We keep getting asked for a palletizing arm by plants that still stack sacks and cartons by hand, so I want our own: a floor-mounted four-axis robot whose load always hangs level and only turns about the vertical. It carries 120 kg including the gripper and reaches 2400 mm from the centre of its column. At 1.8 m out, the gripper plate has to go down to 400 mm above the floor and up to 1500 mm. The column should turn at least 300° in all, and swing a full load 120° at full reach in 2 s. A load of 45 kg m² should turn 90° on the gripper axis in 1 s. Keep the load level within 0.5° everywhere and set it down within 0.5 mm each time. If the power goes, everything stays where it is, and after a month's shutdown the arm still knows its position.

It bolts to concrete with M20 anchors. The part that stands still gets 1.0 x 0.8 m of floor, not counting plugged-in cables. The arm must be under 1.4 m wide to get through our customers' doors, and under 1200 kg because some lines are upstairs. Grippers fit an ISO 9409-1-125-6-M10 face and need a 12 mm air hose and 16 signal wires. The controller is in a separate cabinet, on three-phase 400 V, and the arm should draw about 10 kW over a cycle. The halls are dry; IP40 will do.

Plan for 200 a year. I'd like the arm, without its cabinet, to cost us no more than 28,000 euros to build. Processes and suppliers are up to you.

The designer's answer:

**Where the weight of the drives goes**

The load case that sizes everything is 120 kg far out in front. I put the shoulder axis 742 mm above the floor and 260 mm in front of the column's centre, with a lower arm of 945 mm, a forearm of 1025 mm and a gripper axis 255 mm beyond the wrist pivot. The controller lets the arms open to 146.2°. Shoulder to wrist is then 1885 mm, so the reach is 260 + 1885 + 255 = 2400 mm.

The obvious layout has a motor at the elbow. With its reducer that is about 81 kg at 945 mm, or 750 N m more on the shoulder. Without it the shoulder carries about 310 kg at the elbow, 310 x 9.81 x 0.94 = 2860 N m, and the lower arm's own weight brings that to about 3300 N m. My candidate drive gives 35 N m x 144 x 0.8 = 4000 N m. An elbow motor would use all of it, so the forearm's motor goes to the shoulder too. It turns a 410 mm crank, and a drive rod pulls the forearm's equally long tail.

A counterweight would relieve the shoulder, but balancing 3300 N m at 0.6 m takes 560 kg, which breaks the 1200 kg limit. A spring balancer is more to buy and service, and the motor copes without it.

**Keeping the load level**

A driven wrist axis would have to hold about 415 N m: 300 from the payload at 255 mm, the rest from the wrist itself. That costs another motor, reducer, brake and drive. I use two parallelograms in series instead. A levelling link runs from the turret to a bell crank on the elbow axis, and a top link from there to the wrist. They weigh more than a small drive, but they serve the cost aim and hold level with the power off.

They have a price. With the lower arm fully back, the lower loop's lever shrinks from 300 to 300 x sin 21.5° = 110 mm. With the forearm fully up, the upper one shrinks from 400 to 93 mm. The top link then carries 415 / 0.093 = 4.5 kN, and small play and bending become tilt.

**Two drives on one axis**

Both shoulder drives sit on one axis, in opposite cheeks of the turret. The arm is then 2 x (286 + 334) = 1240 mm wide, which the doors allow, and both sides use the same type of motor, reducer and motor plate. The far reducer turns the lower arm, the near one the crank. Either would hang from one cheek alone, so a shaft in the crank runs in an NU 2210 roller bearing in the lower arm's hub and ties the two. This bearing floats along the axis, so it doesn't fight the reducers' bearings.

Weight and payload ask about 1900 N m of the crank, also against 4000. At 3000 rpm both reducers turn at 125°/s; I run them at 110 and 120.

For the column I take the same motor, a 24:96 gear pair and a hollow 35.6:1 reducer, 142:1 in all. The reducer's rating of 3100 N m, 7800 at peak, is the limit there. At full reach the loaded arm has about 1550 kg m². Reaching 125°/s in 0.6 s takes 1550 x 3.64 = 5.6 kN m, and a 120° swing lasts about 1.6 s.

The gripper axis has a 2 kW motor and a 57:1 reducer, rated 410 N m. Turning 45 kg m² by 90° in 1 s needs 45 x 6.3 = 283 N m.

**Iron, sand and a few turned pieces**

At 200 a year, patterns pay and dies don't. The base, turret, arms, crank, links, wrist housing and motor plates are ductile iron, sand-cast and machined. Welded boxes would need many fitted plates and stress relief before boring. Aluminium is lighter but far less stiff, and the mass limit doesn't ask for it. The castings get mostly 1.2° of draft and 3 mm of stock on cut faces, and cores for the hollow ones. Walls are nominally 18 mm in the base, 15 in the turret, 14 in the lower arm and 10 in the forearm.

The drive rod shows the margin. Peak crank torque at the smallest lever, 410 x sin 28° = 192 mm, is 52 kN. The bowed shank then sees about 200 MPa, against 250 MPa at yield; rated torque gives 80. Fatigue at the cast skin under repeated peaks must still be worked out before release.

Pins and shafts are turned and ground from 42CrMo4; turned covers and washers, and the stop blocks, are C45. The J1 gears are hardened to 320 HB as blanks and hobbed last, so they need no gear grinding. Panels and brackets are laser-cut S235. Motors, reducers, bearings, seals and connectors are bought.

The link pivots have pairs of 32008 taper roller bearings, with a spacer ground to suit each pair. The elbow has two stub shafts with shims in halves, and each ear of the wrist has its own shimmed pair, so preload doesn't spread the fork.

**Overruns**

J2 and J3 have polyurethane buffers on stop blocks, which meet anvils on the turret 2 to 3° past the travel. Two more on the lower arm limit the elbow. The column has a steel peg and a soft S355 stop at ±173°. The stop is the fuse: I expect it to bend below 100 kN and to take the arm's 0.5 x 1550 x 2.18² = 3.7 kJ in about 45 mm, which a test must show. It is then replaced. At 100 kN the 34 mm peg sees 100,000 x 24.5 / 3860 = 635 MPa, which 42CrMo4 tempered to 42 HRC bears, as it yields above 1100 MPa.

**Ten lines through a turning column**

Four motor cables, four encoder cables, the user cable and the air hose go up a 70 mm bore in the J1 axis. An outside loop would have to wrap through 330°. They lie free for 540 mm, so 165° twists them by 305° a metre; I buy cable rated for 360. The wrist's four lines cross the shoulder and elbow on their axes and run inside the arms.

**Putting it together**

The J1 reducer goes on the base, then the turret. The lower arm is slung between the cheeks, and its reducer, plate and motor go in from outside. The crank follows, with its shaft in place before its reducer covers it. Then come forearm and stubs, drive rod, J1 motor, wrist, top link, bell crank and levelling link, and last the harness and panels. The stubs' shims can be changed with the elbow's own bearings in place. The encoder battery comes out with its side cover.

**Against the brief**

- Payload: met on static torque; 3300 and 1900 N m against 4000 each. The motors' effective torque over a cycle, which sets their heat, has yet to be calculated.
- Reach: met; 2400 mm at the controller's 146.2°, 2404 mm where the elbow buffer touches at 147°. A soft limit of 146° would fall 1 mm short.
- Height at 1.8 m: met, from the floor to 1750 mm; the tilt limit may take some of what lies above 1500.
- Column: 330°, met. The 120° swing calculates at 1.6 s; to be tested.
- Gripper turn: met on torque.
- Level: missed in one corner. I estimate 0.2 to 0.3° over the pallet, but up to 1.3° with the lower arm fully back and the forearm fully up. The controller therefore keeps the arm out of every pose that tilts the load more than 0.5°, by a limit that must be measured under load before release. The worst corner is 0.87 m out with the plate 1.59 m up, and the limit must leave the 1500 mm at 1.8 m free.
- Repeatability: to be tested. The tool may spring about 2 mm at J1's peak torque and must settle first.
- Power cut: met for a standing arm; each shoulder brake holds 48 x 144 = 6900 N m against 3300 at most. Stopping from full speed is to be tested.
- Shutdown: met; 5.2 Ah at 0.4 mA lasts about 18 months.
- Floor: 874 x 717 mm with fittings, met. There are eight M20 anchors; their pull and shear in the concrete, at peak torque and at a stop's blow, aren't shown and need a calculation before the first arm is bolted down.
- Width 1240 mm and mass 1020 kg: met.
- Gripper face, air and 16 wires: met, with six M10 on a 125 mm circle, a 12 mm hose and 16 cores.
- Supply: 400 V, met; 10 kW is an estimate to be measured.
- IP40: to be tested.
- Cost: not costed; castings, machining, bought units and assembly must be priced against the 28,000 euros before release. Shoulder drives of one type, passive levelling, sand castings and unground gears serve it.

Weak spots remain. The stop buffers are renewed after a full-speed blow, and they aren't sized for a free fall with drive and brake both dead. Before release, lower arm and crank must therefore each get a lock to the turret, for whenever someone works under the arm or takes off a shoulder motor. This need is missed: the model has no locks. Where they grip arm, crank and turret, and their pins and seats, must be worked out for 3300 and 1900 N m. The controller also tries both brakes against their motors every day, and parks the arm low if one slips. The crank's rear anvil covers only 30 mm of its buffer's 48 mm width, because the crank's arm passes there; that blow needs a test. And the arms limit each other, so neither reaches both its ends unless the other follows.

design.py (build123d, millimetres) builds the pieces and their assembly, and ends with product, the parts list, where each made piece names the folder of its shop programs. Its other words: bodies: what moves as one, the first standing still; joins: how the copies of a body hold; joints: a tree, each at 0 in the pose drawn; stops: copies that meet at the end of a range; loops: pins that close a linkage; couples: gears, screws, belts and cables; cables: drawn only; order: each copy with the way it comes from, and how far; show: about six seconds of the product at work; stands: false if it is held, hung or bolted down; mounted: what a wall, door or bench holds; carries: the load of its use; yearly: how many are made in a year; spec: the ratings, loads, sizes and flows of such a product; drives: what moves each axis; tools: tool points with their payload; unit: two parts of one bought reducer or screw. Part 1 of 5:

FILE: design.py
"""GD120-2400 four-axis palletizing robot: 120 kg, 2400 mm reach. The arm points to -x; the levelling links are on the -y side."""

import math
from collections import namedtuple
from functools import cache
from itertools import accumulate

from build123d import *


# ---------------------------------------------------------------- skeleton
SHOULDER_OUT, SHOULDER_UP = 260, 742  # J2 and J3 from the J1 axis and the floor
LOWER_ARM, FOREARM, CRANK = 945, 1025, 410  # between pins
ANCHOR_ARM, ANCHOR_ANGLE = 300, 28.5  # lower levelling loop
BELL_ARM, BELL_ANGLE = 400, 146.5  # upper levelling loop
WRIST_OUT, WRIST_DOWN = 255, 230  # tool face from the wrist pivot
ROD_Y = -35  # middle plane of the drive rod
J2_RANGE, J3_RANGE = (-40, 85), (-20, 110)

# ---------------------------------------------------------------- castings
DRAFT, POCKET_DRAFT = 1.2, 8
STOCK = 3  # on machined faces
FORK_GAP = 2  # between an eye and its lug
LEAD_IN = 0.8  # chamfer at seats and shaft ends
EDGE_BREAK, BREAK_DEEP = 0.5, 0.9  # on cut edges that a hand meets; how deep the chamfer mill's tip runs beside them

BASE_HALF, BASE_CORNER, FOOT_TOP, PLATE_TOP, FOOT_RELIEF, FOOT_FROM = 346, 72, 36, 30, 8, 178
ANCHOR_HOLE, ANCHOR_PLACES = 24, (235, 310)  # for M20 anchors
FLOOR_DOWEL, FLOOR_DOWEL_AT = 16, 273
BASE_TOP, BASE_FLOOR, BASE_WALL = 237, 208, 18
BOX_TOP, BOX_REAR, BOX_HALF = 202, 460, 226
SIDE_BOX_TOP, SIDE_BOX_OUT, SIDE_BOX_HALF = 142, 357, 116
STOP_SEAT, STOP_SCREW_X, STOP_BOSS_TOP = 215, 362, 240
STOP_WIDE, STOP_ARM, STOP_HEAD = 34, 28, (-110, -76, 82)  # J1 stop; its head: from and to along x from the screw, and height
STOP_NECK, STOP_TENON, TENON_LONG = 26, 86, 60  # the head goes on down into the base as a neck, which is free to bend, and a tenon
STOP_POCKET_X, STOP_POCKET, NECK_ROOM = STOP_SCREW_X + STOP_HEAD[0] + TENON_LONG / 2, (TENON_LONG + 21, STOP_WIDE + 0.2), 74
ZERO_PIN, ZERO_PIN_AT = 8, (240, 46)  # J1 is at zero when a pin drops through the turret's rim into the base

DECK_UNDER, DECK_RIM, DECK_TOP, DECK_R = 302, 364, 393, 258
CHEEK_R, CHEEK_IN, CHEEK_OUT, CHEEK_FLAT, CHEEK_POCKET_FLOOR = 188, 165, 230, 227, 213
TURRET_WALL = 15
LIFT_PAD, LIFT_PAD_X, LIFT_PAD_Y, LIFT_PAD_Z = 54, 118, 277, 336
PEG_R, PEG_D, PEG_LONG, PEG_LUG_D = 276, 34, 44, 60
PEG_SPIGOT, PEG_ROOF = 100, 14  # in a boss that rises behind the turret's sill

EYE_D, EYE_WIDE = 104, 64  # link eyes
LUG_Y, LUG_THICK = -233, 40  # face of the anchor and of the bell crank's rear boss
WRIST_LUG_Y, TOP_EYE_Y = -138, -182
ROD_EYE_D, ROD_EYE_HALF, FORK_HALF = 116, 32, 63
EAR_IN, EAR_OUT, EAR_FACE, ELBOW_HUB_HALF = 92, 118, 140, 88
NOSE_HALF, NOSE_FACE, WRIST_BOSS_IN, WRIST_BOSS_OUT, WRIST_HALF = 62, 63, 66, 130, 110
BELL_HUB_IN, BELL_HUB_OUT, BELL_BOSS_LONG = 161, 261.5, 66
CUP_UNDER, NECK_UNDER, NECK_D, J4_MOTOR_Z = -92, -146, 190, -62  # from the wrist pivot

# ---------------------------------------------------------------- drives
J1_CASE_D, J1_CASE_TOP, J1_PILOT_D, J1_PILOT_DEEP, J1_CASE_SCREWS_R, J1_SCREW_SEAT = 448, 298, 392, 8, 209, 259
J1_CARRIER_D, J1_CARRIER_TOP, DECK_SCREWS_R = 380, 318, 172
CARRIER_HOLE_ANGLES, DECK_DOWEL_ANGLE = range(-83, 277, 10), -43  # the carrier's even circle of 36 holes, one of them for the dowel
DECK_WASHER_D, WIDE_SEAT = 25, 50
# The deck's screws stand all round the circle, wherever a driver passes the pinion's boss and the cheeks.
NOTCH_ANGLE, DRIVER_ROOM = 97, 48  # this one is driven past a notch in the J1 motor's pad
OPEN_SCREW_ANGLES = (-63, -23, -13, -3, 7, NOTCH_ANGLE, 147, 157, 167, 177, 187, 207)
PAD_SCREW_ANGLES = (27, 87)  # through holes in the J1 motor's pad
SHADED_SCREW_ANGLES = (-93, -83, -73, 217)  # close under the anchor and the crank's rear anvil
GEAR_MODULE, PINION_TEETH, WHEEL_TEETH, GEAR_BACKLASH = 2.5, 24, 96, 0.12
WHEEL_Z, WHEEL_WIDE, WHEEL_BORE, WHEEL_SCREWS_R = 324, 25, 100, 63
J1_MOTOR_ANGLE, J1_MOTOR_Z = 56, 490
PINION_BEARING, PINION_BEARING_Z, PINION_FLOAT = (50, 80, 16), 379, 2  # a 6010 just above the mesh; its outer ring floats
TUBE_D, TUBE_BORE, TUBE_FLANGE_D, TUBE_FLANGE, TUBE_SCREWS_R, TUBE_FOOT, TUBE_SEAT = 80, 70, 124, 9, 52, 195, 369
TUBE_NOSE = (2.3, 6)  # DIN 3760 lead-in, 21 degrees; it meets the seal's lip after the carrier's pilot has centred the turret
J1_RATIO, SHOULDER_RATIO, J4_RATIO = 35.6, 144, 57
# shoulder reducers, as distances from the middle plane
OUTPUT_FACE, OUTPUT_D, OUTPUT_RECESS = 125, 245, 5
CASE_D, CASE_FLANGE_D, CASE_FROM, CASE_SEAT, PLATE_SEAT, CASE_TO = 284, 325, 138, 192, 216, 222
PLATE_D, PLATE_FACE, PLATE_SCREWS_R, PLATE_DISC_D, PLATE_DISC, PLATE_PAD, MOTOR_FACE = 344, 232, 152, 276, 250, 190, 286
PLUG_R, THROUGH_SCREW_SEAT = 111, 220
HUB_FLOOR, HUB_NEAR, CRANK_IN, SPOT_FACE = 100, 68, 85, 1.5
DECK_DOWEL, CARRIER_DOWEL, CASE_DOWEL, CARRIER_DOWEL_R = 16, 12, 10, 104  # each reducer is clocked on both sides
# A reducer's spigot centres it. Its dowel is pressed into it and stands in a radial slot, which holds only the angle.
J1_DOWEL, J1_DOWEL_OUT, DECK_DOWEL_OUT = 12, 11, 12  # OUT: how far a dowel stands out of the J1 reducer
SLOT_PLAY = 1  # a dowel is free by so much inward, outward and at its end
# wrist reducer, as heights from the wrist pivot
J4_CASE_D, J4_FLANGE_UNDER, J4_OUTPUT_Z, J4_SCREWS_R, J4_OUTPUT_D, J4_OUTPUT_SCREWS_R = 160, -170, -197, 87.5, 110, 30
J4_DOWEL, J4_DOWEL_AT = 10, (46, 22.5)  # radius and angle
TOOL_D, TOOL_PILOT_D, TOOL_SCREWS_R, TOOL_RECESS = 165, 160, 62.5, 80  # ISO 9409-1-125-6-M10

Servo = namedtuple("Servo", "frame flange pilot bolt_r bolt shaft shaft_long key end_screw body brake length cap")
BIG = Servo(176, 20, 114.3, 100, 12, 35, 79, (10, 8, 50), 10, 185, 280, 334, 82)  # 180 frame, 5.5 kW
SMALL = Servo(130, 12, 110, 72.5, 8, 22, 55, (6, 6, 32), 6, 132, 184, 224, 76)  # 130 frame, 2 kW

# ---------------------------------------------------------------- pivots
Taper = namedtuple("Taper", "name bore outside width cup roller rollers angle grams")
LINK_BEARING = Taper("32008", 40, 68, 19, 14.5, 6.6, 22, 14, 270)
BELL_BEARING = Taper("32010", 50, 80, 20, 15.5, 7, 24, 15.5, 370)
ELBOW_BEARING = Taper("32012", 60, 95, 23, 17.5, 8.4, 25, 16, 590)
CUP_SHOULDER, CUP_SHOULDER_D = 10, 61  # between the outer rings in each eye; each cage has 4 mm of room
CAGE_ROOM_D, CAGE_ROOM, CUP_BACK_D = 77, 6, 72  # a 32010's abutments, at its outer ring's thin face and at its back
CLIP_THICK, CLIP_GROOVE_D, CLIP_GROOVE_WIDE = 2, 47, 2.15  # DIN 471, 50 x 2
SEAL_WIDE, SEAL_PRESS = 8, 0.3  # DIN 3760
PRESS, SLIP, SEAT, LIGHT_SEAT, PUSH = 0.04, 0.04, 0.02, 0.01, 0.01  # on the diameter; SEAT is m6 under a bearing and N7 round one, LIGHT_SEAT k5, and PUSH h6 under one that must slide
SPIGOT_UNDER, TURNED_OVER, MILLED_OVER = 0.03, 0.02, 0.05  # a reducer's h7 spigots, and the H7 and H8 pilots that take them
PIN_COLLAR_D, PIN_SPIGOT_D, PIN_COLLAR = 50, 32, 10
PIN_PAIR = 2 * LINK_BEARING.width + CUP_SHOULDER  # over both inner rings
CAP_D, CAP_THICK, END_CAP_D, END_CAP_THICK = 80, 9, 90, 7
ROD_FLANGE_D, ROD_FLANGE, ROD_SCREWS_R = 92, 8, 39
STUB_FLANGE_D, STUB_FLANGE, STUB_PILOT_D, STUB_SCREWS_R, STUB_SCREW_SEAT, ELBOW_CUP_AT = 160, 17, 95, 65, 149, 49
STUB_NECK_D, STUB_NECK, ELBOW_SEAL, ELBOW_SEAL_ROOM = 70, 3, (120, 12), 15  # the neck is a 32012's abutment; the seal runs on the stub's pilot
BELL_CONE_AT, BELL_SPACER, BELL_SEAL_D = 174, 24, 75
COVER_D, COVER_THICK, COVER_SPIGOT, COVER_SCREWS_R = 110, 8, 28.5, 47.5
WRIST_TRACK_D, NOSE_BOSS_D, NOSE_TUBE_D = 56, 68, 74  # under the wrist's seals; round its shaft
WRIST_SHOULDER, WRIST_SPIGOT = 78, 11  # each ear's bearing pair lies between this shoulder and its cover's spigot
# A cylindrical roller bearing ties the lower arm to the crank, so that both cheeks carry the arm; it floats along the axis. Distances from the middle plane:
Roller = namedtuple("Roller", "bore outside width raceway roller rollers")
TIE_BEARING = Roller(50, 90, 23, 59.5, 11, 16)  # NU 2210
TIE_BOSS_D, TIE_BOSS_IN, TIE_SHAFT_END, TIE_BEARING_AT, TIE_FACE = 120, 30, 40, 46, 74
TIE_CAP = (80, 8)  # closes its grease room toward the cables
TIE_TRACK_D, TIE_SEAL_D, TIE_COVER, TIE_COVER_SCREWS_R = 60, 75, 6, 52.5
TIE_PILOT_D, TIE_FLANGE_AT, TIE_FLANGE, TIE_SCREWS_R, TIE_SCREW_SEAT, TIE_RING_AT = 80, 110, 14, 50, 115.5, 102
SHIM = 1  # nominal; picked at assembly to set the preload of the elbow's and the wrist's pair
ELBOW_GREASE_Y = 128

# ---------------------------------------------------------------- small pieces
BUFFER, BUFFER_PITCH, BUFFER_SEAT = (56, 30, 24), 32, 10
CRANK_BUFFER, STOP_BUFFER_SEAT = (48, 48, 32), 5
J2_BUFFER = (*CRANK_BUFFER[:2], 44)  # thicker, for the lower arm's weight and speed
FRONT_STOP_ANGLE, REAR_STOP_ANGLE = 25, 35  # of the buffers' faces from the lower arm's line
BLOCK_FROM, BLOCK_TO, BLOCK_HALF_ANGLE, BLOCK_THICK, BLOCK_SEAT = 160, 208, 11, 48, 113
BLOCK_SCREWS, BLOCK_SCREW_SEAT = [(x, 194) for x in (-20, 20)], 38
BLOCK_DOWEL, BLOCK_DOWEL_LONG, BLOCK_DOWELS = 16, 50, [(x, 172) for x in (-13, 13)]  # hardened; they take the blow in shear
OVERSIZE = 0.03  # of the reamer for a stop block's holes, so that it goes onto both dowels by hand
J2_BLOCK_DROP = 12  # the lower arm's stop block, on its far side, sits so much nearer the axis than the crank's
J2_OVERRUN, J3_OVERRUN = (-3, 2), (-3, 3)  # past each end of the range a buffer meets its anvil on the turret
TICK_DEEP = 0.6
SHEET = 3
CLAMP_X, CLAMP_Z, CLAMP_PITCH = 72, 68, 32  # from the wrist pivot
WRIST_SOCKET, WRIST_BULKHEAD, FITTING_BACK = (-274, 32), (-294, 6), 34  # from the wrist pivot
BOARD, BOARD_HOLES, BOARD_THICK, STANDOFF = (110, 60), (100, 50), 1.6, 10
ENCODER_SOCKETS, TRUNK_SOCKET, BATTERY_SOCKET = [(x, 14) for x in (-36, -12, 12, 36)], (12, -16), (-36, -16)  # on the board
BATTERY = (56, 36, 18)
CELL_PLUG_X, CELL_SOCKET, CELL_PLUG, CELL_NOSE = 58, (11, 18, 9), (10, 10, 8), (7, 9, 5)  # the pack plugs in beside itself, on the cover
Connector = namedtuple("Connector", "y screws window")  # its place on the plate, and the pitch of its screws and length of its window
POWER_CONNECTOR, SIGNAL_CONNECTOR = Connector(-130, 130, 112), Connector(-40, 103, 86)  # sizes 24B and 16B: neither hood fits the other
BASE_BULKHEAD, BASE_SOCKET, EARTH_STUD, BOARD_AT = (170, -15), (150, 30), (-185, -40), (62, 25)  # on the connector plate
FLOOR_COVER_D, FLOOR_SCREWS_R = 596, 288  # closes the base from below
# cable ways
HARNESS_R, CABLE_GRIP = 24, 0.6
POWER_CABLE = 14
HARNESS = {0: POWER_CABLE, 36: 10, 72: 12, 108: 8, 144: POWER_CABLE, 180: 10, 216: POWER_CABLE, 252: 8, 288: 8, 324: 8}  # angle in the J1 tube: diameter
WRIST_HARNESS = {288: -18.5, 180: -7.5, 36: 4.5, 72: 17.5}  # angle in the J1 tube: y in the arms
GROMMET_D, GROMMET_THICK, GROMMET_SQUEEZE = 74, 8, 0.5
SADDLE, SADDLE_PITCH = (70, 18, 12), 59
BASE_ROW = (216, 180, 0, 144, None, 252, 288, 324, 108, 36, 72)  # the cables across the base's saddle, by their angles in the tube; None is its middle screw
BASE_SADDLE_AT, BASE_SADDLE_HIGH, SLOT_WEB, SCREW_LAND = (230, 60, 56), 24, 2, 8

UP, DOWN, NEAR, FAR, REAR, FRONT = (0, 0, 1), (0, 0, -1), (0, -1, 0), (0, 1, 0), (1, 0, 0), (-1, 0, 0)
PITCH = {3: 0.5, 4: 0.7, 5: 0.8, 6: 1, 8: 1.25, 10: 1.5, 12: 1.75, 16: 2, 20: 2.5}
CLEARANCE = {3: 3.4, 4: 4.5, 5: 5.5, 6: 6.6, 8: 9, 10: 11, 12: 13.5, 16: 17.5}
HEAD = {3: (5.5, 2.5), 4: (7, 3), 5: (8.5, 4), 6: (10, 5), 8: (13, 6), 10: (16, 8), 12: (18, 10), 16: (24, 14)}  # ISO 4762: head, key
ON_FLOOR = (Align.CENTER, Align.CENTER, Align.MIN)
HANGING = (Align.CENTER, Align.CENTER, Align.MAX)


def polar(r, angle, about=(0, 0)):
    return about[0] + r * math.cos(math.radians(angle)), about[1] + r * math.sin(math.radians(angle))


def ring(r, count, first=0, about=(0, 0)):
    return [polar(r, first + 360 * k / count, about) for k in range(count)]


def at_y(y, points):
    return [(x, y, z) for x, z in points]


def at_z(z, points):
    return [(x, y, z) for x, y in points]


def corners(x, y):
    return [(-x, -y), (x, -y), (x, y), (-x, y)]


# pin centres as (x, z)
SHOULDER = (-SHOULDER_OUT, SHOULDER_UP)
ELBOW = (SHOULDER[0], SHOULDER[1] + LOWER_ARM)
WRIST = (ELBOW[0] - FOREARM, ELBOW[1])
CRANK_PIN, TAIL_PIN = polar(CRANK, 0, SHOULDER), polar(CRANK, 0, ELBOW)
ANCHOR, BELL_REAR = polar(ANCHOR_ARM, ANCHOR_ANGLE, SHOULDER), polar(ANCHOR_ARM, ANCHOR_ANGLE, ELBOW)
BELL_FRONT, WRIST_TOP = polar(BELL_ARM, BELL_ANGLE, ELBOW), polar(BELL_ARM, BELL_ANGLE, WRIST)
J4_X = WRIST[0] - WRIST_OUT
J1_MOTOR = polar(GEAR_MODULE * (PINION_TEETH + WHEEL_TEETH) / 2, J1_MOTOR_ANGLE)  # (x, y)
PEG_TOP = DECK_UNDER + PEG_SPIGOT + PEG_ROOF
PINION_SEAT_TOP = PINION_BEARING_Z + PINION_BEARING[2] + PINION_FLOAT
SCREW_GROUPS = (30, 150, 270)
OUTPUT_SCREWS = [polar(r, group + a) for group in SCREW_GROUPS for r, spread in ((104, (-30, -18, -6, 6, 18, 30)), (74, (-11, 11))) for a in spread]
PLATE_SCREWS = ring(PLATE_SCREWS_R, 16, 11.25)
J1_CASE_PLACES = ring(J1_CASE_SCREWS_R, 16, 180)  # the first takes the dowel, over the drain
OPEN_SCREWS, PAD_SCREWS, SHADED_SCREWS = ([polar(DECK_SCREWS_R, a) for a in angles] for angles in (OPEN_SCREW_ANGLES, PAD_SCREW_ANGLES, SHADED_SCREW_ANGLES))
DECK_SCREWS = OPEN_SCREWS + PAD_SCREWS + SHADED_SCREWS
DECK_DOWEL_AT, DECK_SEAT = polar(DECK_SCREWS_R, DECK_DOWEL_ANGLE), DECK_TOP - SPOT_FACE
TUBE_SCREWS, BRACKET_SCREWS = ring(TUBE_SCREWS_R, 3, 60), ring(TUBE_SCREWS_R, 3)
FLOOR_SCREWS = ring(FLOOR_SCREWS_R, 6, 30)
REAR_PLATE_SCREWS = [(y, BOX_TOP / 2 + z) for y in (-212, 0, 212) for z in (-87, 87)]  # (y, z)
SIDE_PLATE_SCREWS = [(x, SIDE_BOX_TOP / 2 + z) for x, z in corners(103, 57)]  # (x, z)


# ---------------------------------------------------------------- shapes that castings are built from
def outline(*points):
    """A flat face through corners (x, y) or (x, y, radius)."""
    spans = []
    for before, here, after in zip(points[-1:] + points[:-1], points, points[1:] + points[:1]):
        p = Vector(here[:2])
        a, b = (Vector(before[:2]) - p).normalized(), (Vector(after[:2]) - p).normalized()
        radius, half = here[2] if len(here) > 2 else 0, math.radians(a.get_angle(b)) / 2
        back = radius / math.tan(half)
        spans.append((p + a * back, p + (a + b).normalized() * (radius / math.sin(half) - radius) if radius else None, p + b * back))
    edges = []
    for (start, middle, end), following in zip(spans, spans[1:] + spans[:1]):
        if middle is not None:
            edges.append(Edge.make_three_point_arc(start, middle, end))
        edges.append(Edge.make_line(end, following[0]))
    face = Face(Wire(edges))
    return face if face.normal_at().Z > 0 else -face


def disc(d, at=(0, 0)):
    return Face(Wire.make_circle(d / 2)).moved(Location(at))


def oblong(x0, x1, y0, y1, radius=0):
    return outline((x0, y0, radius), (x1, y0, radius), (x1, y1, radius), (x0, y1, radius))


def slab(shape, start, end, edge=0, draft=DRAFT, plane=Plane.XZ):
    """A flat outline drawn from one level to another with draft, its far edge rounded. On Plane.XZ the levels are y, on Plane.XY z, on Plane.YZ x."""
    axis = Vector(*(abs(v) for v in plane.z_dir))
    way = axis * (end - start)
    face = (plane * shape).moved(Location(axis * start))
    face = face if face.normal_at().dot(way) > 0 else -face
    solid = Solid.extrude_taper(face, way, draft) if draft else Solid.extrude(face, way)
    if edge:
        solid = solid.fillet(edge, max(solid.faces(), key=lambda f: f.center().dot(way)).edges())
    return solid


def both_ways(shape, y0, parting, y1, edge=0, draft=DRAFT):
    """An outline in (x, z), drafted from the parting to each side."""
    return slab(shape, parting, y0, edge, draft).fuse(slab(shape, parting, y1, edge, draft))


def prism(shape, start, end, plane=Plane.XZ):
    return slab(shape, start, end, 0, 0, plane)


def block(x0, x1, y0, y1, z0, z1):
    return Solid.make_box(x1 - x0, y1 - y0, z1 - z0).moved(Location((x0, y0, z0)))


def spun(*points, at=(0, 0, 0)):
    """A section of corners (r, z) or (r, z, radius), turned about z."""
    return Solid.revolve(Plane.XZ * outline(*points), 360, Axis.Z).moved(Location(at))


def smooth(rows, step):
    """Rows at even steps of their first column, on curves that pass through the given rows without overshoot."""
    rates = [[(v - u) / (b[0] - a[0]) for u, v in zip(a, b)] for a, b in zip(rows, rows[1:])]
    slopes = [rates[0], *([2 * p * q / (p + q) if p * q > 0 else 0 for p, q in zip(a, b)] for a, b in zip(rates, rates[1:])), rates[-1]]
    count, out = round((rows[-1][0] - rows[0][0]) / step), []
    for i in range(count + 1):
        s = rows[0][0] + (rows[-1][0] - rows[0][0]) * i / count
        k = min(sum(r[0] <= s for r in rows), len(rows) - 1) - 1
        h = rows[k + 1][0] - rows[k][0]
        t = (s - rows[k][0]) / h
        out.append([(1 + 2 * t) * (1 - t) ** 2 * a + t * (1 - t) ** 2 * h * p + t * t * (3 - 2 * t) * b + t * t * (t - 1) * h * q for a, b, p, q in zip(rows[k], rows[k + 1], slopes[k], slopes[k + 1])])
    return out


def beam(rows, along, parting, wall=0, step=60):
    """A lofted box section along "x" or "z" through rows (place, low, high, y0, y1, corner radius), drafted from the parting y. With wall: the room inside."""
    lean, wires = math.tan(math.radians(DRAFT + 0.3)), []
    for place, low, high, y0, y1, radius in smooth(rows, step):
        low, high, y0, y1, radius = low + wall, high - wall, y0 + wall, y1 - wall, max(radius - wall / 2, 6)
        a, b = (parting - y0) * lean, (y1 - parting) * lean
        section = outline((y0, low + a, radius), (parting, low), (y1, low + b, radius), (y1, high - b, radius), (parting, high), (y0, high - a, radius))
        plane = Plane((place, 0, 0), (0, 1, 0), (1, 0, 0)) if along == "x" else Plane((0, 0, place), (0, 1, 0), (0, 0, -1))
        wires.append((plane * section).outer_wire())
    return Solid.make_loft(wires)


def cored_hole(at, d, y0, parting, y1):
    """The hole that the sand leaves for a bore of diameter d: narrowest at the parting."""
    small = d / 2 - STOCK - 1.5 * max(parting - y0, y1 - parting) * math.tan(math.radians(DRAFT))
    halves = [Solid.make_cone(small, small + 1.5 * (abs(y - parting) + 1) * math.tan(math.radians(DRAFT)), abs(y - parting) + 1, Plane((at[0], parting, at[1]), z_dir=(0, y - parting, 0))) for y in (y0, y1)]
    return halves[0].fuse(halves[1])


# ---------------------------------------------------------------- machined features: places lie on the finished face, and way points out of it
Facing = namedtuple("Facing", "name places way d hole stock", defaults=(0, STOCK))
Flat = namedtuple("Flat", "name places way length width stock corner", defaults=(STOCK, 10))  # length along x, or along y on a face that looks along x
Seat = namedtuple("Seat", "name places way d depth rough fit", defaults=(0, True))  # rough: the hole that is there before
LeadIn = namedtuple("LeadIn", "name places way d")  # at the far end of a through bore
Drill = namedtuple("Drill", "name places way d depth sink ream", defaults=(0, False))
Counterbore = namedtuple("Counterbore", "name places way d depth")
Tap = namedtuple("Tap", "name places way d depth pitch drilled sink", defaults=(None, None, 0))
Tick = namedtuple("Tick", "name places way length")  # a V-groove along y, which runs out at both ends
Slot = namedtuple("Slot", "name places way d depth along")  # d wide; along: the way in which its dowel is free
Rim = namedtuple("Rim", "name places way d corner length", defaults=(0, 0))  # the broken edge of a round boss, or of a pad with such corners that is d wide and so long along x


def tap_drill(tap):
    """Pitch, core diameter and drilled depth of a tapped hole."""
    pitch = tap.pitch or PITCH[tap.d]
    return pitch, round(tap.d - pitch, 1), tap.drilled or tap.depth + 3 * pitch


def pilot_drill(hole):
    """Diameter and depth as drilled; a reamer follows a drill that is smaller and goes deeper."""
    return round(hole.d - hole.ream * (0.2 if hole.d <= 13 else 0.5), 1), hole.depth + 0.5 * hole.ream


def face_plane(place, way):
    return Plane(place, (0, 1, 0) if abs(way[0]) > 0.99 else Vector(1, 0, 0) - Vector(way) * way[0], way)


def slot_face(r):
    ends = [Edge.make_three_point_arc((way * SLOT_PLAY, -way * r), (way * (SLOT_PLAY + r), 0), (way * SLOT_PLAY, way * r)) for way in (1, -1)]
    return Face(Wire([ends[0], Edge.make_line(ends[0] @ 1, ends[1] @ 0), ends[1], Edge.make_line(ends[1] @ 1, ends[0] @ 0)]))


def slot_angle(slot):
    plane = face_plane(slot.places[0], slot.way)
    return math.degrees(math.atan2(plane.y_dir.dot(Vector(slot.along)), plane.x_dir.dot(Vector(slot.along))))


def rim_corners(rim):
    """For each side of a pad, its angle and the centre of the corner that ends it, with that side turned to +x."""
    x, y = rim.length / 2 - rim.corner, rim.d / 2 - rim.corner
    return list(zip(range(0, 360, 90), ((x, y), (y, x)) * 2))


def cutter(cut):
    """The room that a feature takes, under a face at z = 0."""
    point = lambda d, depth: [(d / 2, -depth), (0, -depth - d / 2 / math.tan(math.radians(59)))]
    if isinstance(cut, Facing):
        return Solid.make_cylinder(cut.d / 2, cut.stock + 1)
    if isinstance(cut, Flat):
        return prism(oblong(-cut.length / 2, cut.length / 2, -cut.width / 2, cut.width / 2, cut.corner), 0, cut.stock + 1, Plane.XY)
    if isinstance(cut, Tick):
        return prism(outline((0, -TICK_DEEP), (2 * TICK_DEEP, TICK_DEEP), (-2 * TICK_DEEP, TICK_DEEP)), -cut.length / 2, cut.length / 2)
    r = cut.d / 2
    if isinstance(cut, Slot):
        shape = lambda more: slot_face(r + more).rotate(Axis.Z, slot_angle(cut))
        return prism(shape(0), -cut.depth, 0, Plane.XY).fuse(slab(shape(LEAD_IN), 0, -2 * LEAD_IN, 0, 45, Plane.XY))
    if isinstance(cut, Rim):
        tip = (cut.corner or r) - EDGE_BREAK + BREAK_DEEP
        vee = Plane.XZ * outline((tip, -BREAK_DEEP), (tip + 2 * BREAK_DEEP, BREAK_DEEP), (tip - 2 * BREAK_DEEP, BREAK_DEEP))
        if not cut.corner:
            return Solid.revolve(vee, 360, Axis.Z)
        quarter = lambda x, y: (Solid.extrude(Pos(x, y) * vee, (0, -2 * y, 0)), Solid.revolve(Pos(x, y) * vee, 90, Axis((x, y, 0), UP)))
        first, *others = [part.rotate(Axis.Z, turn) for turn, centre in rim_corners(cut) for part in quarter(*centre)]
        return first.fuse(*others)
    if isinstance(cut, LeadIn):
        return spun((0, 0), (r + LEAD_IN, 0), (r - LEAD_IN, -2 * LEAD_IN), (0, -2 * LEAD_IN))
    if isinstance(cut, Seat) and cut.fit:
        return spun((0, 0), (r + LEAD_IN, 0), (r, -LEAD_IN), (r, -cut.depth), (0, -cut.depth))
    if isinstance(cut, (Seat, Counterbore)):
        return spun((0, 1), (r, 1), (r, -cut.depth), (0, -cut.depth))
    mouth = [(cut.sink / 2, 1), (cut.sink / 2, 0), (r, r - cut.sink / 2)] if cut.sink else [(r, 1)]
    if isinstance(cut, Drill):
        core, drilled = pilot_drill(cut)
        return spun((0, 1), *mouth, *[(r, -cut.depth), (core / 2, -cut.depth)] * cut.ream, *point(core, drilled))
    _, core, drilled = tap_drill(cut)
    return spun((0, 1), *mouth, (r, -cut.depth), (core / 2, -cut.depth), *point(core, drilled))


def cutters(cut):
    tool = cutter(cut)
    return [tool.moved(face_plane(place, cut.way).location) for place in cut.places]


def machined(blank, cuts):
    """A casting or turned blank with its faces, seats and holes cut."""
    with BuildPart() as piece:
        add(blank)
        add([tool for cut in cuts for tool in cutters(cut)], mode=Mode.SUBTRACT)
    return piece.part


def threads(cuts):
    """The tapped holes of a bought unit."""
    return [{"male": False, "d": c.d, "pitch": tap_drill(c)[0], "from": list(p), "to": list(Vector(p) - Vector(c.way) * c.depth)} for c in cuts if isinstance(c, Tap) for p in c.places]


def grease_port(place, way, through):
    """An M16 x 1.5 port for a flush plug, and its channel."""
    return [Tap("grease port", [place], way, 16, 12.5, 1.5, 15), Drill("grease channel", [place], way, 5, through)]


def saddle_screws(place, way):
    return Tap("saddle screws", [(place[0], side * SADDLE_PITCH / 2, place[2]) for side in (-1, 1)], way, 5, 9, None, 11.5)


def dowel_hole(name, place, way, d, depth=None):
    return Drill(name, [place], way, d, depth or d, 0, True)


def dowel_slot(name, place, way, d, along, stands_out=None):
    return Slot(name, [place], way, d + SLIP, (stands_out or d) + SLOT_PLAY, along)


def boss_rims(name, centres, d, parting, *faces):
    """The edges of a boss where it is faced, at those y; it is d across at the parting and less by its draft."""
    return [Rim(f"edge of {name}", at_y(y, centres), FAR if y > parting else NEAR, round(d - 2 * abs(y - parting) * math.tan(math.radians(DRAFT)), 1)) for y in faces]


def stop_block_cuts(way, drop=0):
    """The seat of a stop block and its buffers, on the crank or the lower arm."""
    y, lowered = way[1] * BLOCK_SEAT, lambda places: [(x, z - drop) for x, z in places]
    return [
        Flat("stop block seat", at_y(y, lowered([(0, 184)])), way, 190, 76, OUTPUT_FACE + OUTPUT_RECESS + STOCK - BLOCK_SEAT),
        Tap("stop block screws", at_y(y, lowered(BLOCK_SCREWS)), way, 10, 20, None, 23),
        Drill("stop block dowels", at_y(y, lowered(BLOCK_DOWELS)), way, BLOCK_DOWEL, BLOCK_DOWEL_LONG / 2, 0, True),
    ]


def lug_back_cuts(place):
    """The far face of a lug that is bored through from the near side."""
    return [Facing("back of lug", [place], FAR, EYE_D + 6), LeadIn("bore of lug", [place], FAR, PIN_SPIGOT_D)]


EYE_CORED = CUP_SHOULDER_D - 10


def cup_seats(centres, front_y, shoulder_y, back_y, outside):
    """Seats for two outer rings, back to back on the shoulder whose middle is at shoulder_y."""
    bore, half = LINK_BEARING.outside - SEAT, CUP_SHOULDER / 2
    return [
        Seat("bearing bore", at_y(front_y, centres), NEAR, bore, shoulder_y - half - front_y, EYE_CORED),
        Seat("cup shoulder", at_y(shoulder_y - half, centres), NEAR, CUP_SHOULDER_D, CUP_SHOULDER + 0.5, EYE_CORED, False),
        Facing("back of eye", at_y(back_y, centres), FAR, outside + 6, EYE_CORED),
        Seat("back bearing bore", at_y(back_y, centres), FAR, bore, back_y - shoulder_y - half, EYE_CORED),
    ]


def eye_cuts(centres, face_y, wide=EYE_WIDE, cap_d=CAP_D + 0.6, cap_deep=CAP_THICK - 1, outside=EYE_D):
    """An eye with two taper bearings, a seal behind them and a cap in front; face_y is its lug's face."""
    back = face_y - FORK_GAP
    return [
        Facing("eye face", at_y(back - wide, centres), NEAR, outside + 4, EYE_CORED),
        Seat("cap recess", at_y(back - wide, centres), NEAR, cap_d, cap_deep, EYE_CORED),
        *cup_seats(centres, back - wide + cap_deep, face_y - PIN_COLLAR - PIN_PAIR / 2, back, outside),
    ]


def lug_cuts(centre, face_y, thick, outside=EYE_D):
    """A lug that a link pin is pressed into."""
    place = at_y(face_y, [centre])
    return [Facing("lug face", place, NEAR, outside + 6), Seat("pin bore", place, NEAR, PIN_SPIGOT_D, thick + 0.5)]


def fork_cuts(centre):
    """A fork for the drive rod: both lugs are bored in line."""
    near = at_y(ROD_Y - FORK_HALF, [centre])
    return [
        Facing("pin flange seat", near, NEAR, ROD_FLANGE_D + 8),
        Seat("pin bore", near, NEAR, PIN_COLLAR_D, 2 * FORK_HALF + 0.5),
        LeadIn("bore of far lug", at_y(ROD_Y + FORK_HALF, [centre]), FAR, PIN_COLLAR_D),
        Tap("pin flange screws", at_y(ROD_Y - FORK_HALF, ring(ROD_SCREWS_R, 4, 0, centre)), NEAR, 6, 16),
    ]


# ---------------------------------------------------------------- base: origin on the floor at J1, parted at the feet
PEDESTAL = ((295, 20), (294, 62, 40), (233, 172, 80), (231.5, BASE_TOP + STOCK))  # (r, z)
COLLAR, BOX_BLEND = ((316, 20), (316, 27), (303, 31, 8), (302, 43, 4), (288, 47), (288, 20)), 12  # round the pedestal's foot; where the boxes meet it
BOX_PLAN = ((120, 166), (305, 187, 60), (362, BOX_HALF, 50), (BOX_REAR + 2 * STOCK, BOX_HALF))  # (x, y)


@cache
def base_outside():
    h, flat = BASE_HALF, Plane.XY
    plate = oblong(-h, h, -h, h, BASE_CORNER)
    box = outline(*[(x, -y, *r) for x, y, *r in BOX_PLAN], *BOX_PLAN[::-1])
    with BuildPart() as body:
        add(spun((0, 20), *PEDESTAL, (0, BASE_TOP + STOCK)).rotate(Axis.Z, 180))
        for shape, top in ((box, BOX_TOP), (oblong(-SIDE_BOX_HALF - 2, SIDE_BOX_HALF + 2, 200, SIDE_BOX_OUT + 2 * STOCK), SIDE_BOX_TOP)):
            add(slab(shape, FOOT_RELIEF, top, 5, plane=flat))
            fillet([edge for edge in body.edges(Select.NEW) if edge.bounding_box().max.Z > PLATE_TOP], BOX_BLEND)
        add(slab(plate, FOOT_RELIEF, PLATE_TOP, plane=flat))
        add(spun(*COLLAR))
        for turn in (0, 90, 180, 270):
            foot = outline((FOOT_FROM, FOOT_FROM, 6), (h + 1, FOOT_FROM, 4), (h + 1, h + 1, BASE_CORNER), (FOOT_FROM, h + 1, 4)).rotate(Axis.Z, turn)
            add(slab(foot, FOOT_RELIEF, FOOT_TOP, 3, plane=flat))
            add(slab(foot, FOOT_RELIEF, -STOCK, plane=flat))
        for turn in (180, 270):  # datum pads
            add(slab(oblong(h - 20, h + 5, -75, 75, 2).rotate(Axis.Z, turn), FOOT_RELIEF, PLATE_TOP - 1, plane=flat))
        add(slab(box, FOOT_RELIEF, 2, plane=flat))
        add(slab(oblong(215, STOP_SCREW_X + 24, -24, 24, 12), BOX_TOP - 4, STOP_SEAT + STOCK, plane=flat))
        add(slab(oblong(215, 336, -58, 58, 12), BOX_TOP - 4, STOP_SEAT - 2, plane=flat))
        for side in (-1, 1):  # bosses beside the J1 stop
            add(slab(oblong(308, 372, side * 72 - 27, side * 72 + 27, 14), BOX_TOP - 4, STOP_BOSS_TOP, 3, 3, flat))
            add(slab(oblong(250, 316, side * 72 - 12, side * 72 + 12, 4), BOX_TOP - 4, STOP_BOSS_TOP, 0, 3, flat) & prism(outline((254, BOX_TOP - 3), (320, BOX_TOP - 3), (320, STOP_BOSS_TOP - 8)), -100, 100))
        add(slab(disc(FLOOR_COVER_D + 10), -STOCK, FOOT_RELIEF, plane=flat), mode=Mode.SUBTRACT)  # room for the floor cover
    return body.part


@cache
def base_cores():
    w, under = BASE_WALL, BASE_FLOOR - 16
    with BuildPart() as room:
        add(spun((0, -40), (270, -40), (294 - w, FOOT_RELIEF), (294 - w, 56, 30), (233 - w - 2, 168, 30), (190, under, 10), (72, under, 6), (66, under - 10), (0, under - 10)))
        add(slab(outline((150, -146), (310, -168, 40), (366, -203, 30), (520, -203), (520, 203), (366, 203, 30), (310, 168, 40), (150, 146)), 24, BOX_TOP - 24, 0, 0, Plane.XY))
        add(prism(oblong(-94, 94, 24, SIDE_BOX_TOP - 22, 10), 180, SIDE_BOX_OUT + 50))
        for half, depth in ((NECK_ROOM / 2 + 15, STOP_NECK), (42, STOP_TENON)):  # round the stop's neck and tenon
            add(slab(oblong(STOP_POCKET_X - 77, STOP_POCKET_X + 56, -half, half, 16), BOX_TOP - 6, STOP_SEAT - depth - 13, 6, 3, Plane.XY), mode=Mode.SUBTRACT)
    return [room.part]


@cache
def base_hollows():
    """The grease room under the J1 reducer, which the sand forms."""
    return [spun((0, BASE_FLOOR), (182, BASE_FLOOR, 6), (186, BASE_TOP + STOCK + 1), (0, BASE_TOP + STOCK + 1))]


def base_cuts():
    feet = (BASE_HALF + FOOT_FROM) / 2
    a, b = ANCHOR_PLACES
    return [
        Flat("feet", at_z(0, corners(feet, feet)), DOWN, 190, 190),
        Facing("reducer face", [(0, 0, BASE_TOP)], UP, 474, 368),
        Rim("edge of reducer face", [(0, 0, BASE_TOP)], UP, 2 * PEDESTAL[-1][0]),
        Seat("reducer pilot", [(0, 0, BASE_TOP)], UP, J1_PILOT_D + MILLED_OVER, J1_PILOT_DEEP + 1, 368),
        Seat("seal bore", [(0, 0, BASE_FLOOR)], UP, 100, 11),
        Seat("tube hole", [(0, 0, BASE_FLOOR - 11)], UP, TUBE_D + 4, 16, 0, False),
        Flat("stop seat", [(316, 0, STOP_SEAT)], UP, 152, 60),
        Flat("neck room", [(STOP_POCKET_X, 0, STOP_SEAT - STOP_NECK)], UP, STOP_POCKET[0], NECK_ROOM, STOP_NECK),
        Flat("stop pocket", [(STOP_POCKET_X, 0, STOP_SEAT - STOP_TENON - 1)], UP, *STOP_POCKET, STOP_TENON - STOP_NECK + 1),
        dowel_hole("zero pin", (*ZERO_PIN_AT, STOP_SEAT - 2), UP, ZERO_PIN, 14),
        Tap("reducer screws", at_z(BASE_TOP, J1_CASE_PLACES[1:]), UP, 12, 27),
        dowel_slot("reducer dowel", (*J1_CASE_PLACES[0], BASE_TOP), UP, J1_DOWEL, FRONT, J1_DOWEL_OUT),
        Tap("stop screw", [(STOP_SCREW_X, 0, STOP_SEAT)], UP, 16, 26),
        Drill("anchor holes", at_z(FOOT_TOP, corners(a, b) + corners(b, a)), UP, ANCHOR_HOLE, FOOT_TOP + 1, ANCHOR_HOLE + 2 * EDGE_BREAK),
        Tap("floor cover screws", at_z(FOOT_RELIEF, FLOOR_SCREWS), DOWN, 6, 11, None, 13),
        Drill("floor dowels", at_z(FOOT_TOP, corners(FLOOR_DOWEL_AT, FLOOR_DOWEL_AT)[::2]), UP, FLOOR_DOWEL, FOOT_TOP + 1, FLOOR_DOWEL + 2 * EDGE_BREAK),
        Flat("connector plate seat", [(BOX_REAR, 0, BOX_TOP / 2)], REAR, 2 * BOX_HALF + 24, BOX_TOP + 20, 2 * STOCK),
        Tap("connector plate screws", [(BOX_REAR, y, z) for y, z in REAR_PLATE_SCREWS], REAR, 6, 14),
        Flat("battery cover seat", [(0, SIDE_BOX_OUT, SIDE_BOX_TOP / 2 + 2)], FAR, 2 * SIDE_BOX_HALF + 24, SIDE_BOX_TOP + 10, 2 * STOCK),
        Tap("battery cover screws", at_y(SIDE_BOX_OUT, SIDE_PLATE_SCREWS), FAR, 6, 14),
        *grease_port((-232.5, 0, 214), FRONT, 54),
    ]


@cache
def base_casting():
    with BuildPart() as casting:
        add(base_outside())
        add(base_cores() + base_hollows(), mode=Mode.SUBTRACT)
    return casting.part


def make_base():
    return machined(base_casting(), base_cuts())


# ---------------------------------------------------------------- turret: origin on the floor at J1, parted at y = 0
BELLY = ((-443, 702), (-367, 355, 105), (-80, 352), (-80, 320), (0, 320), (0, DECK_RIM + 3), (-46, DECK_RIM + 3, 28))  # front, underside and the blend into the deck, (x, z)
ANCHOR_WEB = ((-250, 700), (-238, 926), (-120, 918, 380), (0, 934), (42, 862), (-30, 700, 300), (-47, 540), (-120, 540))
CHEEK_POCKET = ((-366, 560, 22), (-325, 398, 60), (-84, 398, 40), (-84, 622, 14), (-200, 534, 200))
FOOT_HALF, FEET_TOP = 16, 941.5  # three cast feet carry it upside down on the mill and leave small flats
TURRET_FEET = [(SHOULDER[0], -CHEEK_IN - 18, 931.5), (SHOULDER[0], CHEEK_IN + 18, 931.5), (ANCHOR[0], LUG_Y + LUG_THICK - 18, 938.5)]
ANCHOR_BOSS_D = EYE_D + 2
GATE_RIB = 22  # across the pocket in the rim
CHEEK_SLOT = (-274, -173, 400, 464)  # x0, x1, z0, z1
NEAR_STEP, FAR_STEP, FRONT_WINDOW = 592, 669, (-126, 116, 462)  # steps in the front wall, which carry the anvils for crank and lower arm; y0, y1, sill
NEAR_POCKETS = (
    ((-325, 512, 14), (-190, 512, 8), (-190, 545, 8), (-325, 545, 14)), ((-176, 512, 8), (-70, 512, 8), (-70, 640, 8), (-130, 575, 40), (-176, 555, 8)),
    ((-328, 498, 25), (-300, 398, 25), (-70, 398, 8), (-70, 498, 8)),
)  # between the ribs inside the near cheek, behind its post
# The far cheek is a ribbed box as deep as the front window's edge, under a rim round the lower arm's flange.
FAR_BOX, FAR_RIM_R = ((-470, 340), (-30, 340), (-30, 560), (-190, FAR_STEP), (-470, FAR_STEP)), 160
FAR_POCKETS = (
    ((-398, 620, 7), (-372, 493, 10), (-307, 493, 10), (-307, 572, 10), (-352, 588, 80)), ((-291, 493, 10), (-168, 493, 10), (-168, 590, 10), (-230, 562, 120), (-291, 567, 10)),
    ((-152, 493, 10), (-68, 493, 10), (-68, 566, 10), (-122, 603, 10), (-152, 592, 10)), ((-152, 398, 10), (-68, 398, 24), (-68, 477, 10), (-152, 477, 10)),
    ((-368, 477, 10), (-350, 398, 30), (-307, 398, 10), (-307, 477, 10)), ((-291, 398, 10), (-168, 398, 10), (-168, 477, 10), (-291, 477, 10)),
)
NEAR_POST = ((-430, 585), (-372, 585), (-340, 430, 60), (-300, 360), (-380, 360))  # behind the front wall, under the crank's anvil
NEAR_GUSSET = ((-CHEEK_IN - 4, 360), (-112, 360), (-112, DECK_TOP - 3), (-138, 410, 50), (-CHEEK_IN - 4, 525))  # (y, z), at the foot of the near cheek's rear rib
ANVIL, ANVIL_IN = (BLOCK_FROM + 1, BLOCK_TO + 2, 50), BLOCK_SEAT + 5  # from and to along a buffer's face, and depth behind it; its inner side
J2_EAR = ((150, -24), (212, -41, 4), (212, -72, 10), (140, -164))  # on the far cheek, behind the lower arm's rear anvil


def at_buffer(shape, end, side):
    """A shape drawn along a stop block's flank, set where its buffer comes to rest. end: -1 back or 1 forward; side: -1 for J3, 1 for J2."""
    reach, overrun, drop = (J2_RANGE, J2_OVERRUN, J2_BLOCK_DROP) if side > 0 else (J3_RANGE, J3_OVERRUN, 0)
    on_block = shape.rotate(Axis.Z, 90 + end * BLOCK_HALF_ANGLE).moved(Location((0, -drop)))
    return on_block.rotate(Axis.Z, reach[end > 0] + overrun[end > 0]).moved(Location(SHOULDER))


def anvil(end, side):
    """What a buffer of J2 or J3 meets at that end of its travel."""
    (r0, r1, deep), face = ANVIL, (J2_BUFFER if side > 0 else CRANK_BUFFER)[2]
    shape = outline(*[(r, end * (face + behind), 3) for r, behind in ((r0, 0), (r1, 0), (r1, deep - 22), (r1 - 18, deep), (r0, deep))])
    inner = OUTPUT_FACE + 6 if end < 0 and side < 0 else ANVIL_IN  # the crank's arm passes its rear anvil
    return prism(at_buffer(shape, end, side), side * inner, CHEEK_IN + 2 if side > 0 else TURRET_WALL - CHEEK_POCKET_FLOOR - 1)

@cache
def turret_outside():
    x, y = J1_MOTOR
    with BuildPart() as body:
        add(both_ways(outline(*BELLY, (-44, 600, 200), (-80, 742), (-260, 800)), -CHEEK_FLAT, 0, CHEEK_FLAT, 9))
        add(both_ways(disc(2 * CHEEK_R + 9, SHOULDER), -CHEEK_OUT, 0, CHEEK_OUT, 6))
        add(slab(outline(*ANCHOR_WEB), LUG_Y + LUG_THICK, -CHEEK_FLAT + 0.5, 5))
        add(slab(disc(ANCHOR_BOSS_D, ANCHOR), LUG_Y + LUG_THICK, LUG_Y - STOCK))
        for side in (-1, 1):
            add(slab(outline(*CHEEK_POCKET), side * (CHEEK_OUT + 0.5), side * CHEEK_POCKET_FLOOR, 4, 15), mode=Mode.SUBTRACT)
        add(spun((0, DECK_UNDER - STOCK), (DECK_R, DECK_UNDER - STOCK), (DECK_R, DECK_RIM, 7), (224, DECK_RIM, 3), (222, 381, 4), (210, 381, 3), (208, DECK_TOP, 4), (0, DECK_TOP)))
        for px in (-LIFT_PAD_X, LIFT_PAD_X):
            add(both_ways(oblong(px - LIFT_PAD / 2 - 5, px + LIFT_PAD / 2 + 5, DECK_UNDER + 1, DECK_RIM + 5, 9), -LIFT_PAD_Y, 0, LIFT_PAD_Y, 2, 1))
        add(spun((0, DECK_UNDER - STOCK), (PEG_LUG_D / 2, DECK_UNDER - STOCK), (PEG_LUG_D / 2 + 2, 372), (0, 372), at=(-PEG_R, 0, 0)))
        add(prism(outline((-PEG_R - 10, -27), (-240, -62), (-240, 62), (-PEG_R - 10, 27)), DECK_UNDER + 2, 368, Plane.XY))
        add(spun((0, DECK_TOP - 20), (66, DECK_TOP - 20), (66, J1_MOTOR_Z - 50, 20), (84, J1_MOTOR_Z - 20), (0, J1_MOTOR_Z - 20), at=(x, y, 0)))
        add(prism(oblong(x - 90, x + 90, y - 90, y + 90, 14) - disc(DRIVER_ROOM, polar(DECK_SCREWS_R, NOTCH_ANGLE)), J1_MOTOR_Z - 26, J1_MOTOR_Z + STOCK, Plane.XY))
        add([anvil(-1, side) for side in (-1, 1)])
        add(slab(at_buffer(outline(*J2_EAR), -1, 1), CHEEK_IN - 1, CHEEK_IN + 36, 3))
        for foot in TURRET_FEET:
            add(block(-FOOT_HALF, FOOT_HALF, -FOOT_HALF, FOOT_HALF, -8, FEET_TOP - foot[2]).moved(Location(foot)))
    return body.part


@cache
def turret_cores():
    w, (x, y) = TURRET_WALL, J1_MOTOR
    y0, y1, sill = FRONT_WINDOW
    inside = ((-443 + w, 700), (-367 + 12, 355 + w + 3, 92), (-30, 352 + w + 3), (-30, 560))
    with BuildPart() as between:
        add(prism(outline(*inside, (-30, 980), (-480, 980), (-480, 700)), -CHEEK_IN, CHEEK_IN))
        add(block(-480, -380, -CHEEK_IN, -100, NEAR_STEP, 720))
        add(prism(outline((y0, 720), (y0, sill, 55), (y1, sill, 55), (y1, 720)), -480, -330, Plane.YZ))
        add(prism(outline(*FAR_BOX).cut(disc(2 * FAR_RIM_R, SHOULDER)).face(), y1, CHEEK_IN + 1), mode=Mode.SUBTRACT)
        add([prism(outline(*NEAR_POST), -CHEEK_IN - 1, y0), prism(outline(*NEAR_GUSSET), -70, -30, Plane.YZ)], mode=Mode.SUBTRACT)
        add([slab(outline(*pocket), y1 - 1, CHEEK_POCKET_FLOOR - w, 5, 0) for pocket in FAR_POCKETS])
        add([prism(outline(*pocket), 1 - CHEEK_IN, w - CHEEK_POCKET_FLOOR) for pocket in NEAR_POCKETS])
        for side in (-1, 1):
            add(prism(oblong(*CHEEK_SLOT, 31.9), side * 150, side * (CHEEK_FLAT + 30)))
            add(prism(disc(CASE_D - 2 * STOCK, SHOULDER), side * 150, side * CHEEK_OUT))
            add(prism(disc(PLATE_D + 2 - 2 * STOCK, SHOULDER), side * (CASE_SEAT + STOCK), side * (CHEEK_OUT + 30)))
        add(block(-470, -410, y1 - 2, CHEEK_IN + 1, FAR_STEP, 720))
        add(spun((0, 340), (222, 340), (222, 381, 4), (210, 381, 3), (208, DECK_TOP, 4), (0, DECK_TOP)), mode=Mode.SUBTRACT)
        add([anvil(end, side) for end in (-1, 1) for side in (-1, 1)], mode=Mode.SUBTRACT)
        add(spun((0, 360), (PEG_LUG_D / 2 + 5, 360), (PEG_LUG_D / 2 + 2, PEG_TOP, 5), (0, PEG_TOP), at=(-PEG_R, 0, 0)), mode=Mode.SUBTRACT)
    with BuildPart() as under:  # the gear room and the pockets in the rim
        add(spun((0, 260), (186, 260), (186, J1_CARRIER_TOP - STOCK), (152, J1_CARRIER_TOP - STOCK), (150, 372, 8), (70, 372), (66, TUBE_SEAT - STOCK), (0, TUBE_SEAT - STOCK)))
        add(spun((201, 270), (245, 270), (243, 344, 14), (202, 346, 16)) - block(0, 260, -GATE_RIB / 2, GATE_RIB / 2, 260, 380) - block(222, 260, 0, ZERO_PIN_AT[1] + 14, 260, 380) - block(-260, -224, -45, 45, 260, 380))
        add(spun((0, 280), (37, 280), (37, PINION_SEAT_TOP), (44, PINION_SEAT_TOP), (44, J1_MOTOR_Z - 50, 10), (50, J1_MOTOR_Z - 30, 10), (50, J1_MOTOR_Z + 30), (0, J1_MOTOR_Z + 30), at=(x, y, 0)) - block(-400, 400, -400, 400, 200, J1_CARRIER_TOP - 10))
    return [between.part, under.part]


def turret_cuts():
    x, y = J1_MOTOR
    cuts = [
        Facing("underside", [(0, 0, DECK_UNDER)], DOWN, 2 * DECK_R + 8, 368),
        Facing("peg seat", [(-PEG_R, 0, DECK_UNDER)], DOWN, PEG_LUG_D + 8),
        Seat("peg bore", [(-PEG_R, 0, DECK_UNDER)], DOWN, PEG_D, PEG_SPIGOT),
        Seat("carrier pilot", [(0, 0, DECK_UNDER)], DOWN, J1_CARRIER_D + MILLED_OVER, J1_CARRIER_TOP - DECK_UNDER, 296),
        Drill("deck screws", at_z(J1_CARRIER_TOP, DECK_SCREWS), DOWN, CLEARANCE[16], DECK_TOP - J1_CARRIER_TOP + 1),
        dowel_slot("deck dowel", (*DECK_DOWEL_AT, J1_CARRIER_TOP), DOWN, DECK_DOWEL, (*polar(1, DECK_DOWEL_ANGLE), 0), DECK_DOWEL_OUT),
        dowel_hole("zero pin", (*ZERO_PIN_AT, DECK_UNDER), DOWN, ZERO_PIN, DECK_RIM - DECK_UNDER + 2),
        Counterbore("deck screw seats", at_z(DECK_TOP, OPEN_SCREWS), UP, DECK_WASHER_D + 2, SPOT_FACE),
        Counterbore("pad screw seats", at_z(J1_MOTOR_Z, PAD_SCREWS), UP, DECK_WASHER_D + 2, J1_MOTOR_Z - DECK_SEAT),
        # beside the anchor and the anvil the spindle stands off, and a wider cutter reaches the seats
        Counterbore("wide screw seats", at_z(DECK_TOP, [(x, y - math.copysign(WIDE_SEAT - DECK_WASHER_D - 1, y) / 2) for x, y in SHADED_SCREWS]), UP, WIDE_SEAT, SPOT_FACE),
        Drill("peg screw", [(-PEG_R, 0, PEG_TOP)], UP, CLEARANCE[10], PEG_ROOF + 1, 22.4),
        Facing("tube seat", [(0, 0, TUBE_SEAT)], DOWN, 144),
        Seat("tube bore", [(0, 0, TUBE_SEAT)], DOWN, TUBE_D, DECK_TOP - TUBE_SEAT + 0.5),
        Tap("tube screws", at_z(TUBE_SEAT, TUBE_SCREWS), DOWN, 6, 13),
        Tap("bracket screws", at_z(DECK_TOP, BRACKET_SCREWS), UP, 6, 11),
        *grease_port((*polar(110, -45), DECK_TOP), UP, 24),
        Flat("cast feet", TURRET_FEET, UP, 46, 46, 10),
        Tick("zero marks", TURRET_FEET[:2], UP, 46),  # J3 and J2 are at zero when the marks on their stop blocks stand in line with these
        Flat("motor seat", [(x, y, J1_MOTOR_Z)], UP, 190, 190),
        Seat("motor pilot", [(x, y, J1_MOTOR_Z)], UP, BIG.pilot, 8, 96),
        Seat("pinion bearing seat", [(x, y, PINION_SEAT_TOP)], UP, PINION_BEARING[1], PINION_BEARING[2] + 2 * PINION_FLOAT, 72),
        Tap("motor screws", at_z(J1_MOTOR_Z, ring(BIG.bolt_r, 4, 45, J1_MOTOR)), UP, 12, 30, None, 33),
        *lug_cuts(ANCHOR, LUG_Y, LUG_THICK),
        *boss_rims("lug", [ANCHOR], ANCHOR_BOSS_D, LUG_Y + LUG_THICK, LUG_Y),
    ]
    for side, way in ((-1, NEAR), (1, FAR)):
        cuts += [
            Seat("plate recess", at_y(side * CHEEK_OUT, [SHOULDER]), way, PLATE_D + 2, CHEEK_OUT - CASE_SEAT, PLATE_D - 6, False),
            Facing("reducer seat", at_y(side * CASE_SEAT, [SHOULDER]), way, PLATE_D - 20, CASE_D - 8),
            Seat("reducer bore", at_y(side * CASE_SEAT, [SHOULDER]), way, CASE_D + MILLED_OVER, CASE_SEAT - CHEEK_IN + 0.5, CASE_D - 8),
            dowel_slot("case dowel", (SHOULDER[0], side * CASE_SEAT, SHOULDER[1] + PLATE_SCREWS_R), way, CASE_DOWEL, UP),
            Tap("plate screws", at_y(side * CASE_SEAT, ring(PLATE_SCREWS_R, 16, 11.25, SHOULDER)), way, 12, 31, None, 34),
            Tap("lifting threads", [(px, side * LIFT_PAD_Y, LIFT_PAD_Z) for px in (-LIFT_PAD_X, LIFT_PAD_X)], way, 20, 32, sink=20 + 2 * EDGE_BREAK),
        ]
    return cuts


@cache
def turret_casting():
    with BuildPart() as casting:
        add(turret_outside())
        add(turret_cores(), mode=Mode.SUBTRACT)
    return casting.part


def make_turret():
    return machined(turret_casting(), turret_cuts())


# ---------------------------------------------------------------- lower arm: origin on J2, parted at y = 0
ARM_ROWS = (  # z, front x, rear x, near y, far y, corner
    (0, -142, 64, -66, 101, 14), (190, -143, 65, -67, 102, 14), (250, -144, 66, -80, 103, 15), (320, -144, 67, -103, 104, 16), (470, -144, 69, -107, 107, 16),
    (640, -138, 73, -116, 116, 15), (780, -117, 75, -EAR_OUT, EAR_OUT, 12), (LOWER_ARM, -79, 77, -EAR_OUT, EAR_OUT, 10),
)
ARM_WALL, ARM_HUB_R, ARM_FLANGE_R, EAR_R = 14, 145, 152, 81
EAR_BOSS_D, TIE_CORED = 2 * EAR_R + 5, 74
HUB_IN, HUB_ROOM_R, TREFOIL, WINDOW_TOP, WINDOW_BEVEL = (-43, 77), 128, 89, 96, 12  # the hub's inner faces; a trefoil stands on its floor, between the three groups of screws
SCREW_POCKET = ((54, -34, 8), (102, -46, 10), (120, -32, 14), (126, 0, 110), (120, 32, 14), (102, 46, 10), (54, 34, 8))  # (r, angle, corner)
HUB_BRACKET_SCREWS = ((12, -28), (0, -2))
BLOCK_PAD = ((-40, 130), (-46, BLOCK_TO - J2_BLOCK_DROP + 4, 12), (46, BLOCK_TO - J2_BLOCK_DROP + 4, 12), (40, 130))
WINDOW_LINING = ((-150, 40), (-112, 40), (-112, 110, 60), (-134, 200), (-150, 200))  # (x, z): the front wall is thicker round the window's arch
TOP = (0, LOWER_ARM)


def stop_place(angle, out, lift):
    """A point on the lower arm: out from the elbow along a stop line, and lift under it; and the line's normal. A positive angle lies to the front."""
    s, c = math.sin(math.radians(angle)), math.cos(math.radians(angle))
    normal = (-c, 0, s) if angle > 0 else (c, 0, -s)
    return (-s * out - normal[0] * lift, 0, LOWER_ARM - c * out - normal[2] * lift), normal


FRONT_BUFFER = stop_place(FRONT_STOP_ANGLE, 330, BUFFER[2])
REAR_LIFT = BUFFER[2] + 3
REAR_BUFFER = stop_place(-REAR_STOP_ANGLE, 190, REAR_LIFT)
ARM_SADDLE = (15, 0, 700), FRONT  # on a rib across the arm, behind the cable opening


def crotch(sink):
    """The room between the ears, in (x, z); sink moves its floor into the arm."""
    (x0, _, z0), _ = stop_place(FRONT_STOP_ANGLE, 520, 38 + sink)
    (x1, _, z1), _ = stop_place(FRONT_STOP_ANGLE, 92 + sink / 2, 38 + sink)
    (x2, _, z2), _ = stop_place(-REAR_STOP_ANGLE, 100 + sink / 2, REAR_LIFT + sink)
    (x3, _, z3), _ = stop_place(-REAR_STOP_ANGLE, 270, REAR_LIFT + sink)
    return outline((x0, z0), (x1, z1, 20 - sink / 2), (x2, z2, 20 - sink / 2), (x3, z3), (x3, LOWER_ARM + 130), (x0, LOWER_ARM + 130))


def hub_window():
    """The front window, bevelled all round: an arch, its jambs, and their run round the hub."""
    (y0, y1), r, out = HUB_IN, HUB_ROOM_R - 2, ARM_HUB_R + 3
    half, middle = (y1 - y0) / 2, (y0 + y1) / 2
    section = outline((0, 0), (0, half), (r, half), (out, half + WINDOW_BEVEL), (190, half + WINDOW_BEVEL), (190, 0))
    jambs = section.fuse(section.mirror(Plane.XZ)).face().rotate(Axis.Z, 180).moved(Location((0, middle)))
    with BuildPart() as window:
        revolve(section.rotate(Axis.Z, 180).moved(Location((0, middle, WINDOW_TOP - half))), Axis((0, middle, WINDOW_TOP - half), FRONT), 180)
        extrude(jambs, WINDOW_TOP - half, dir=UP)
        revolve(jambs, Axis((0, 0, 0), NEAR), 90)
    return window.part
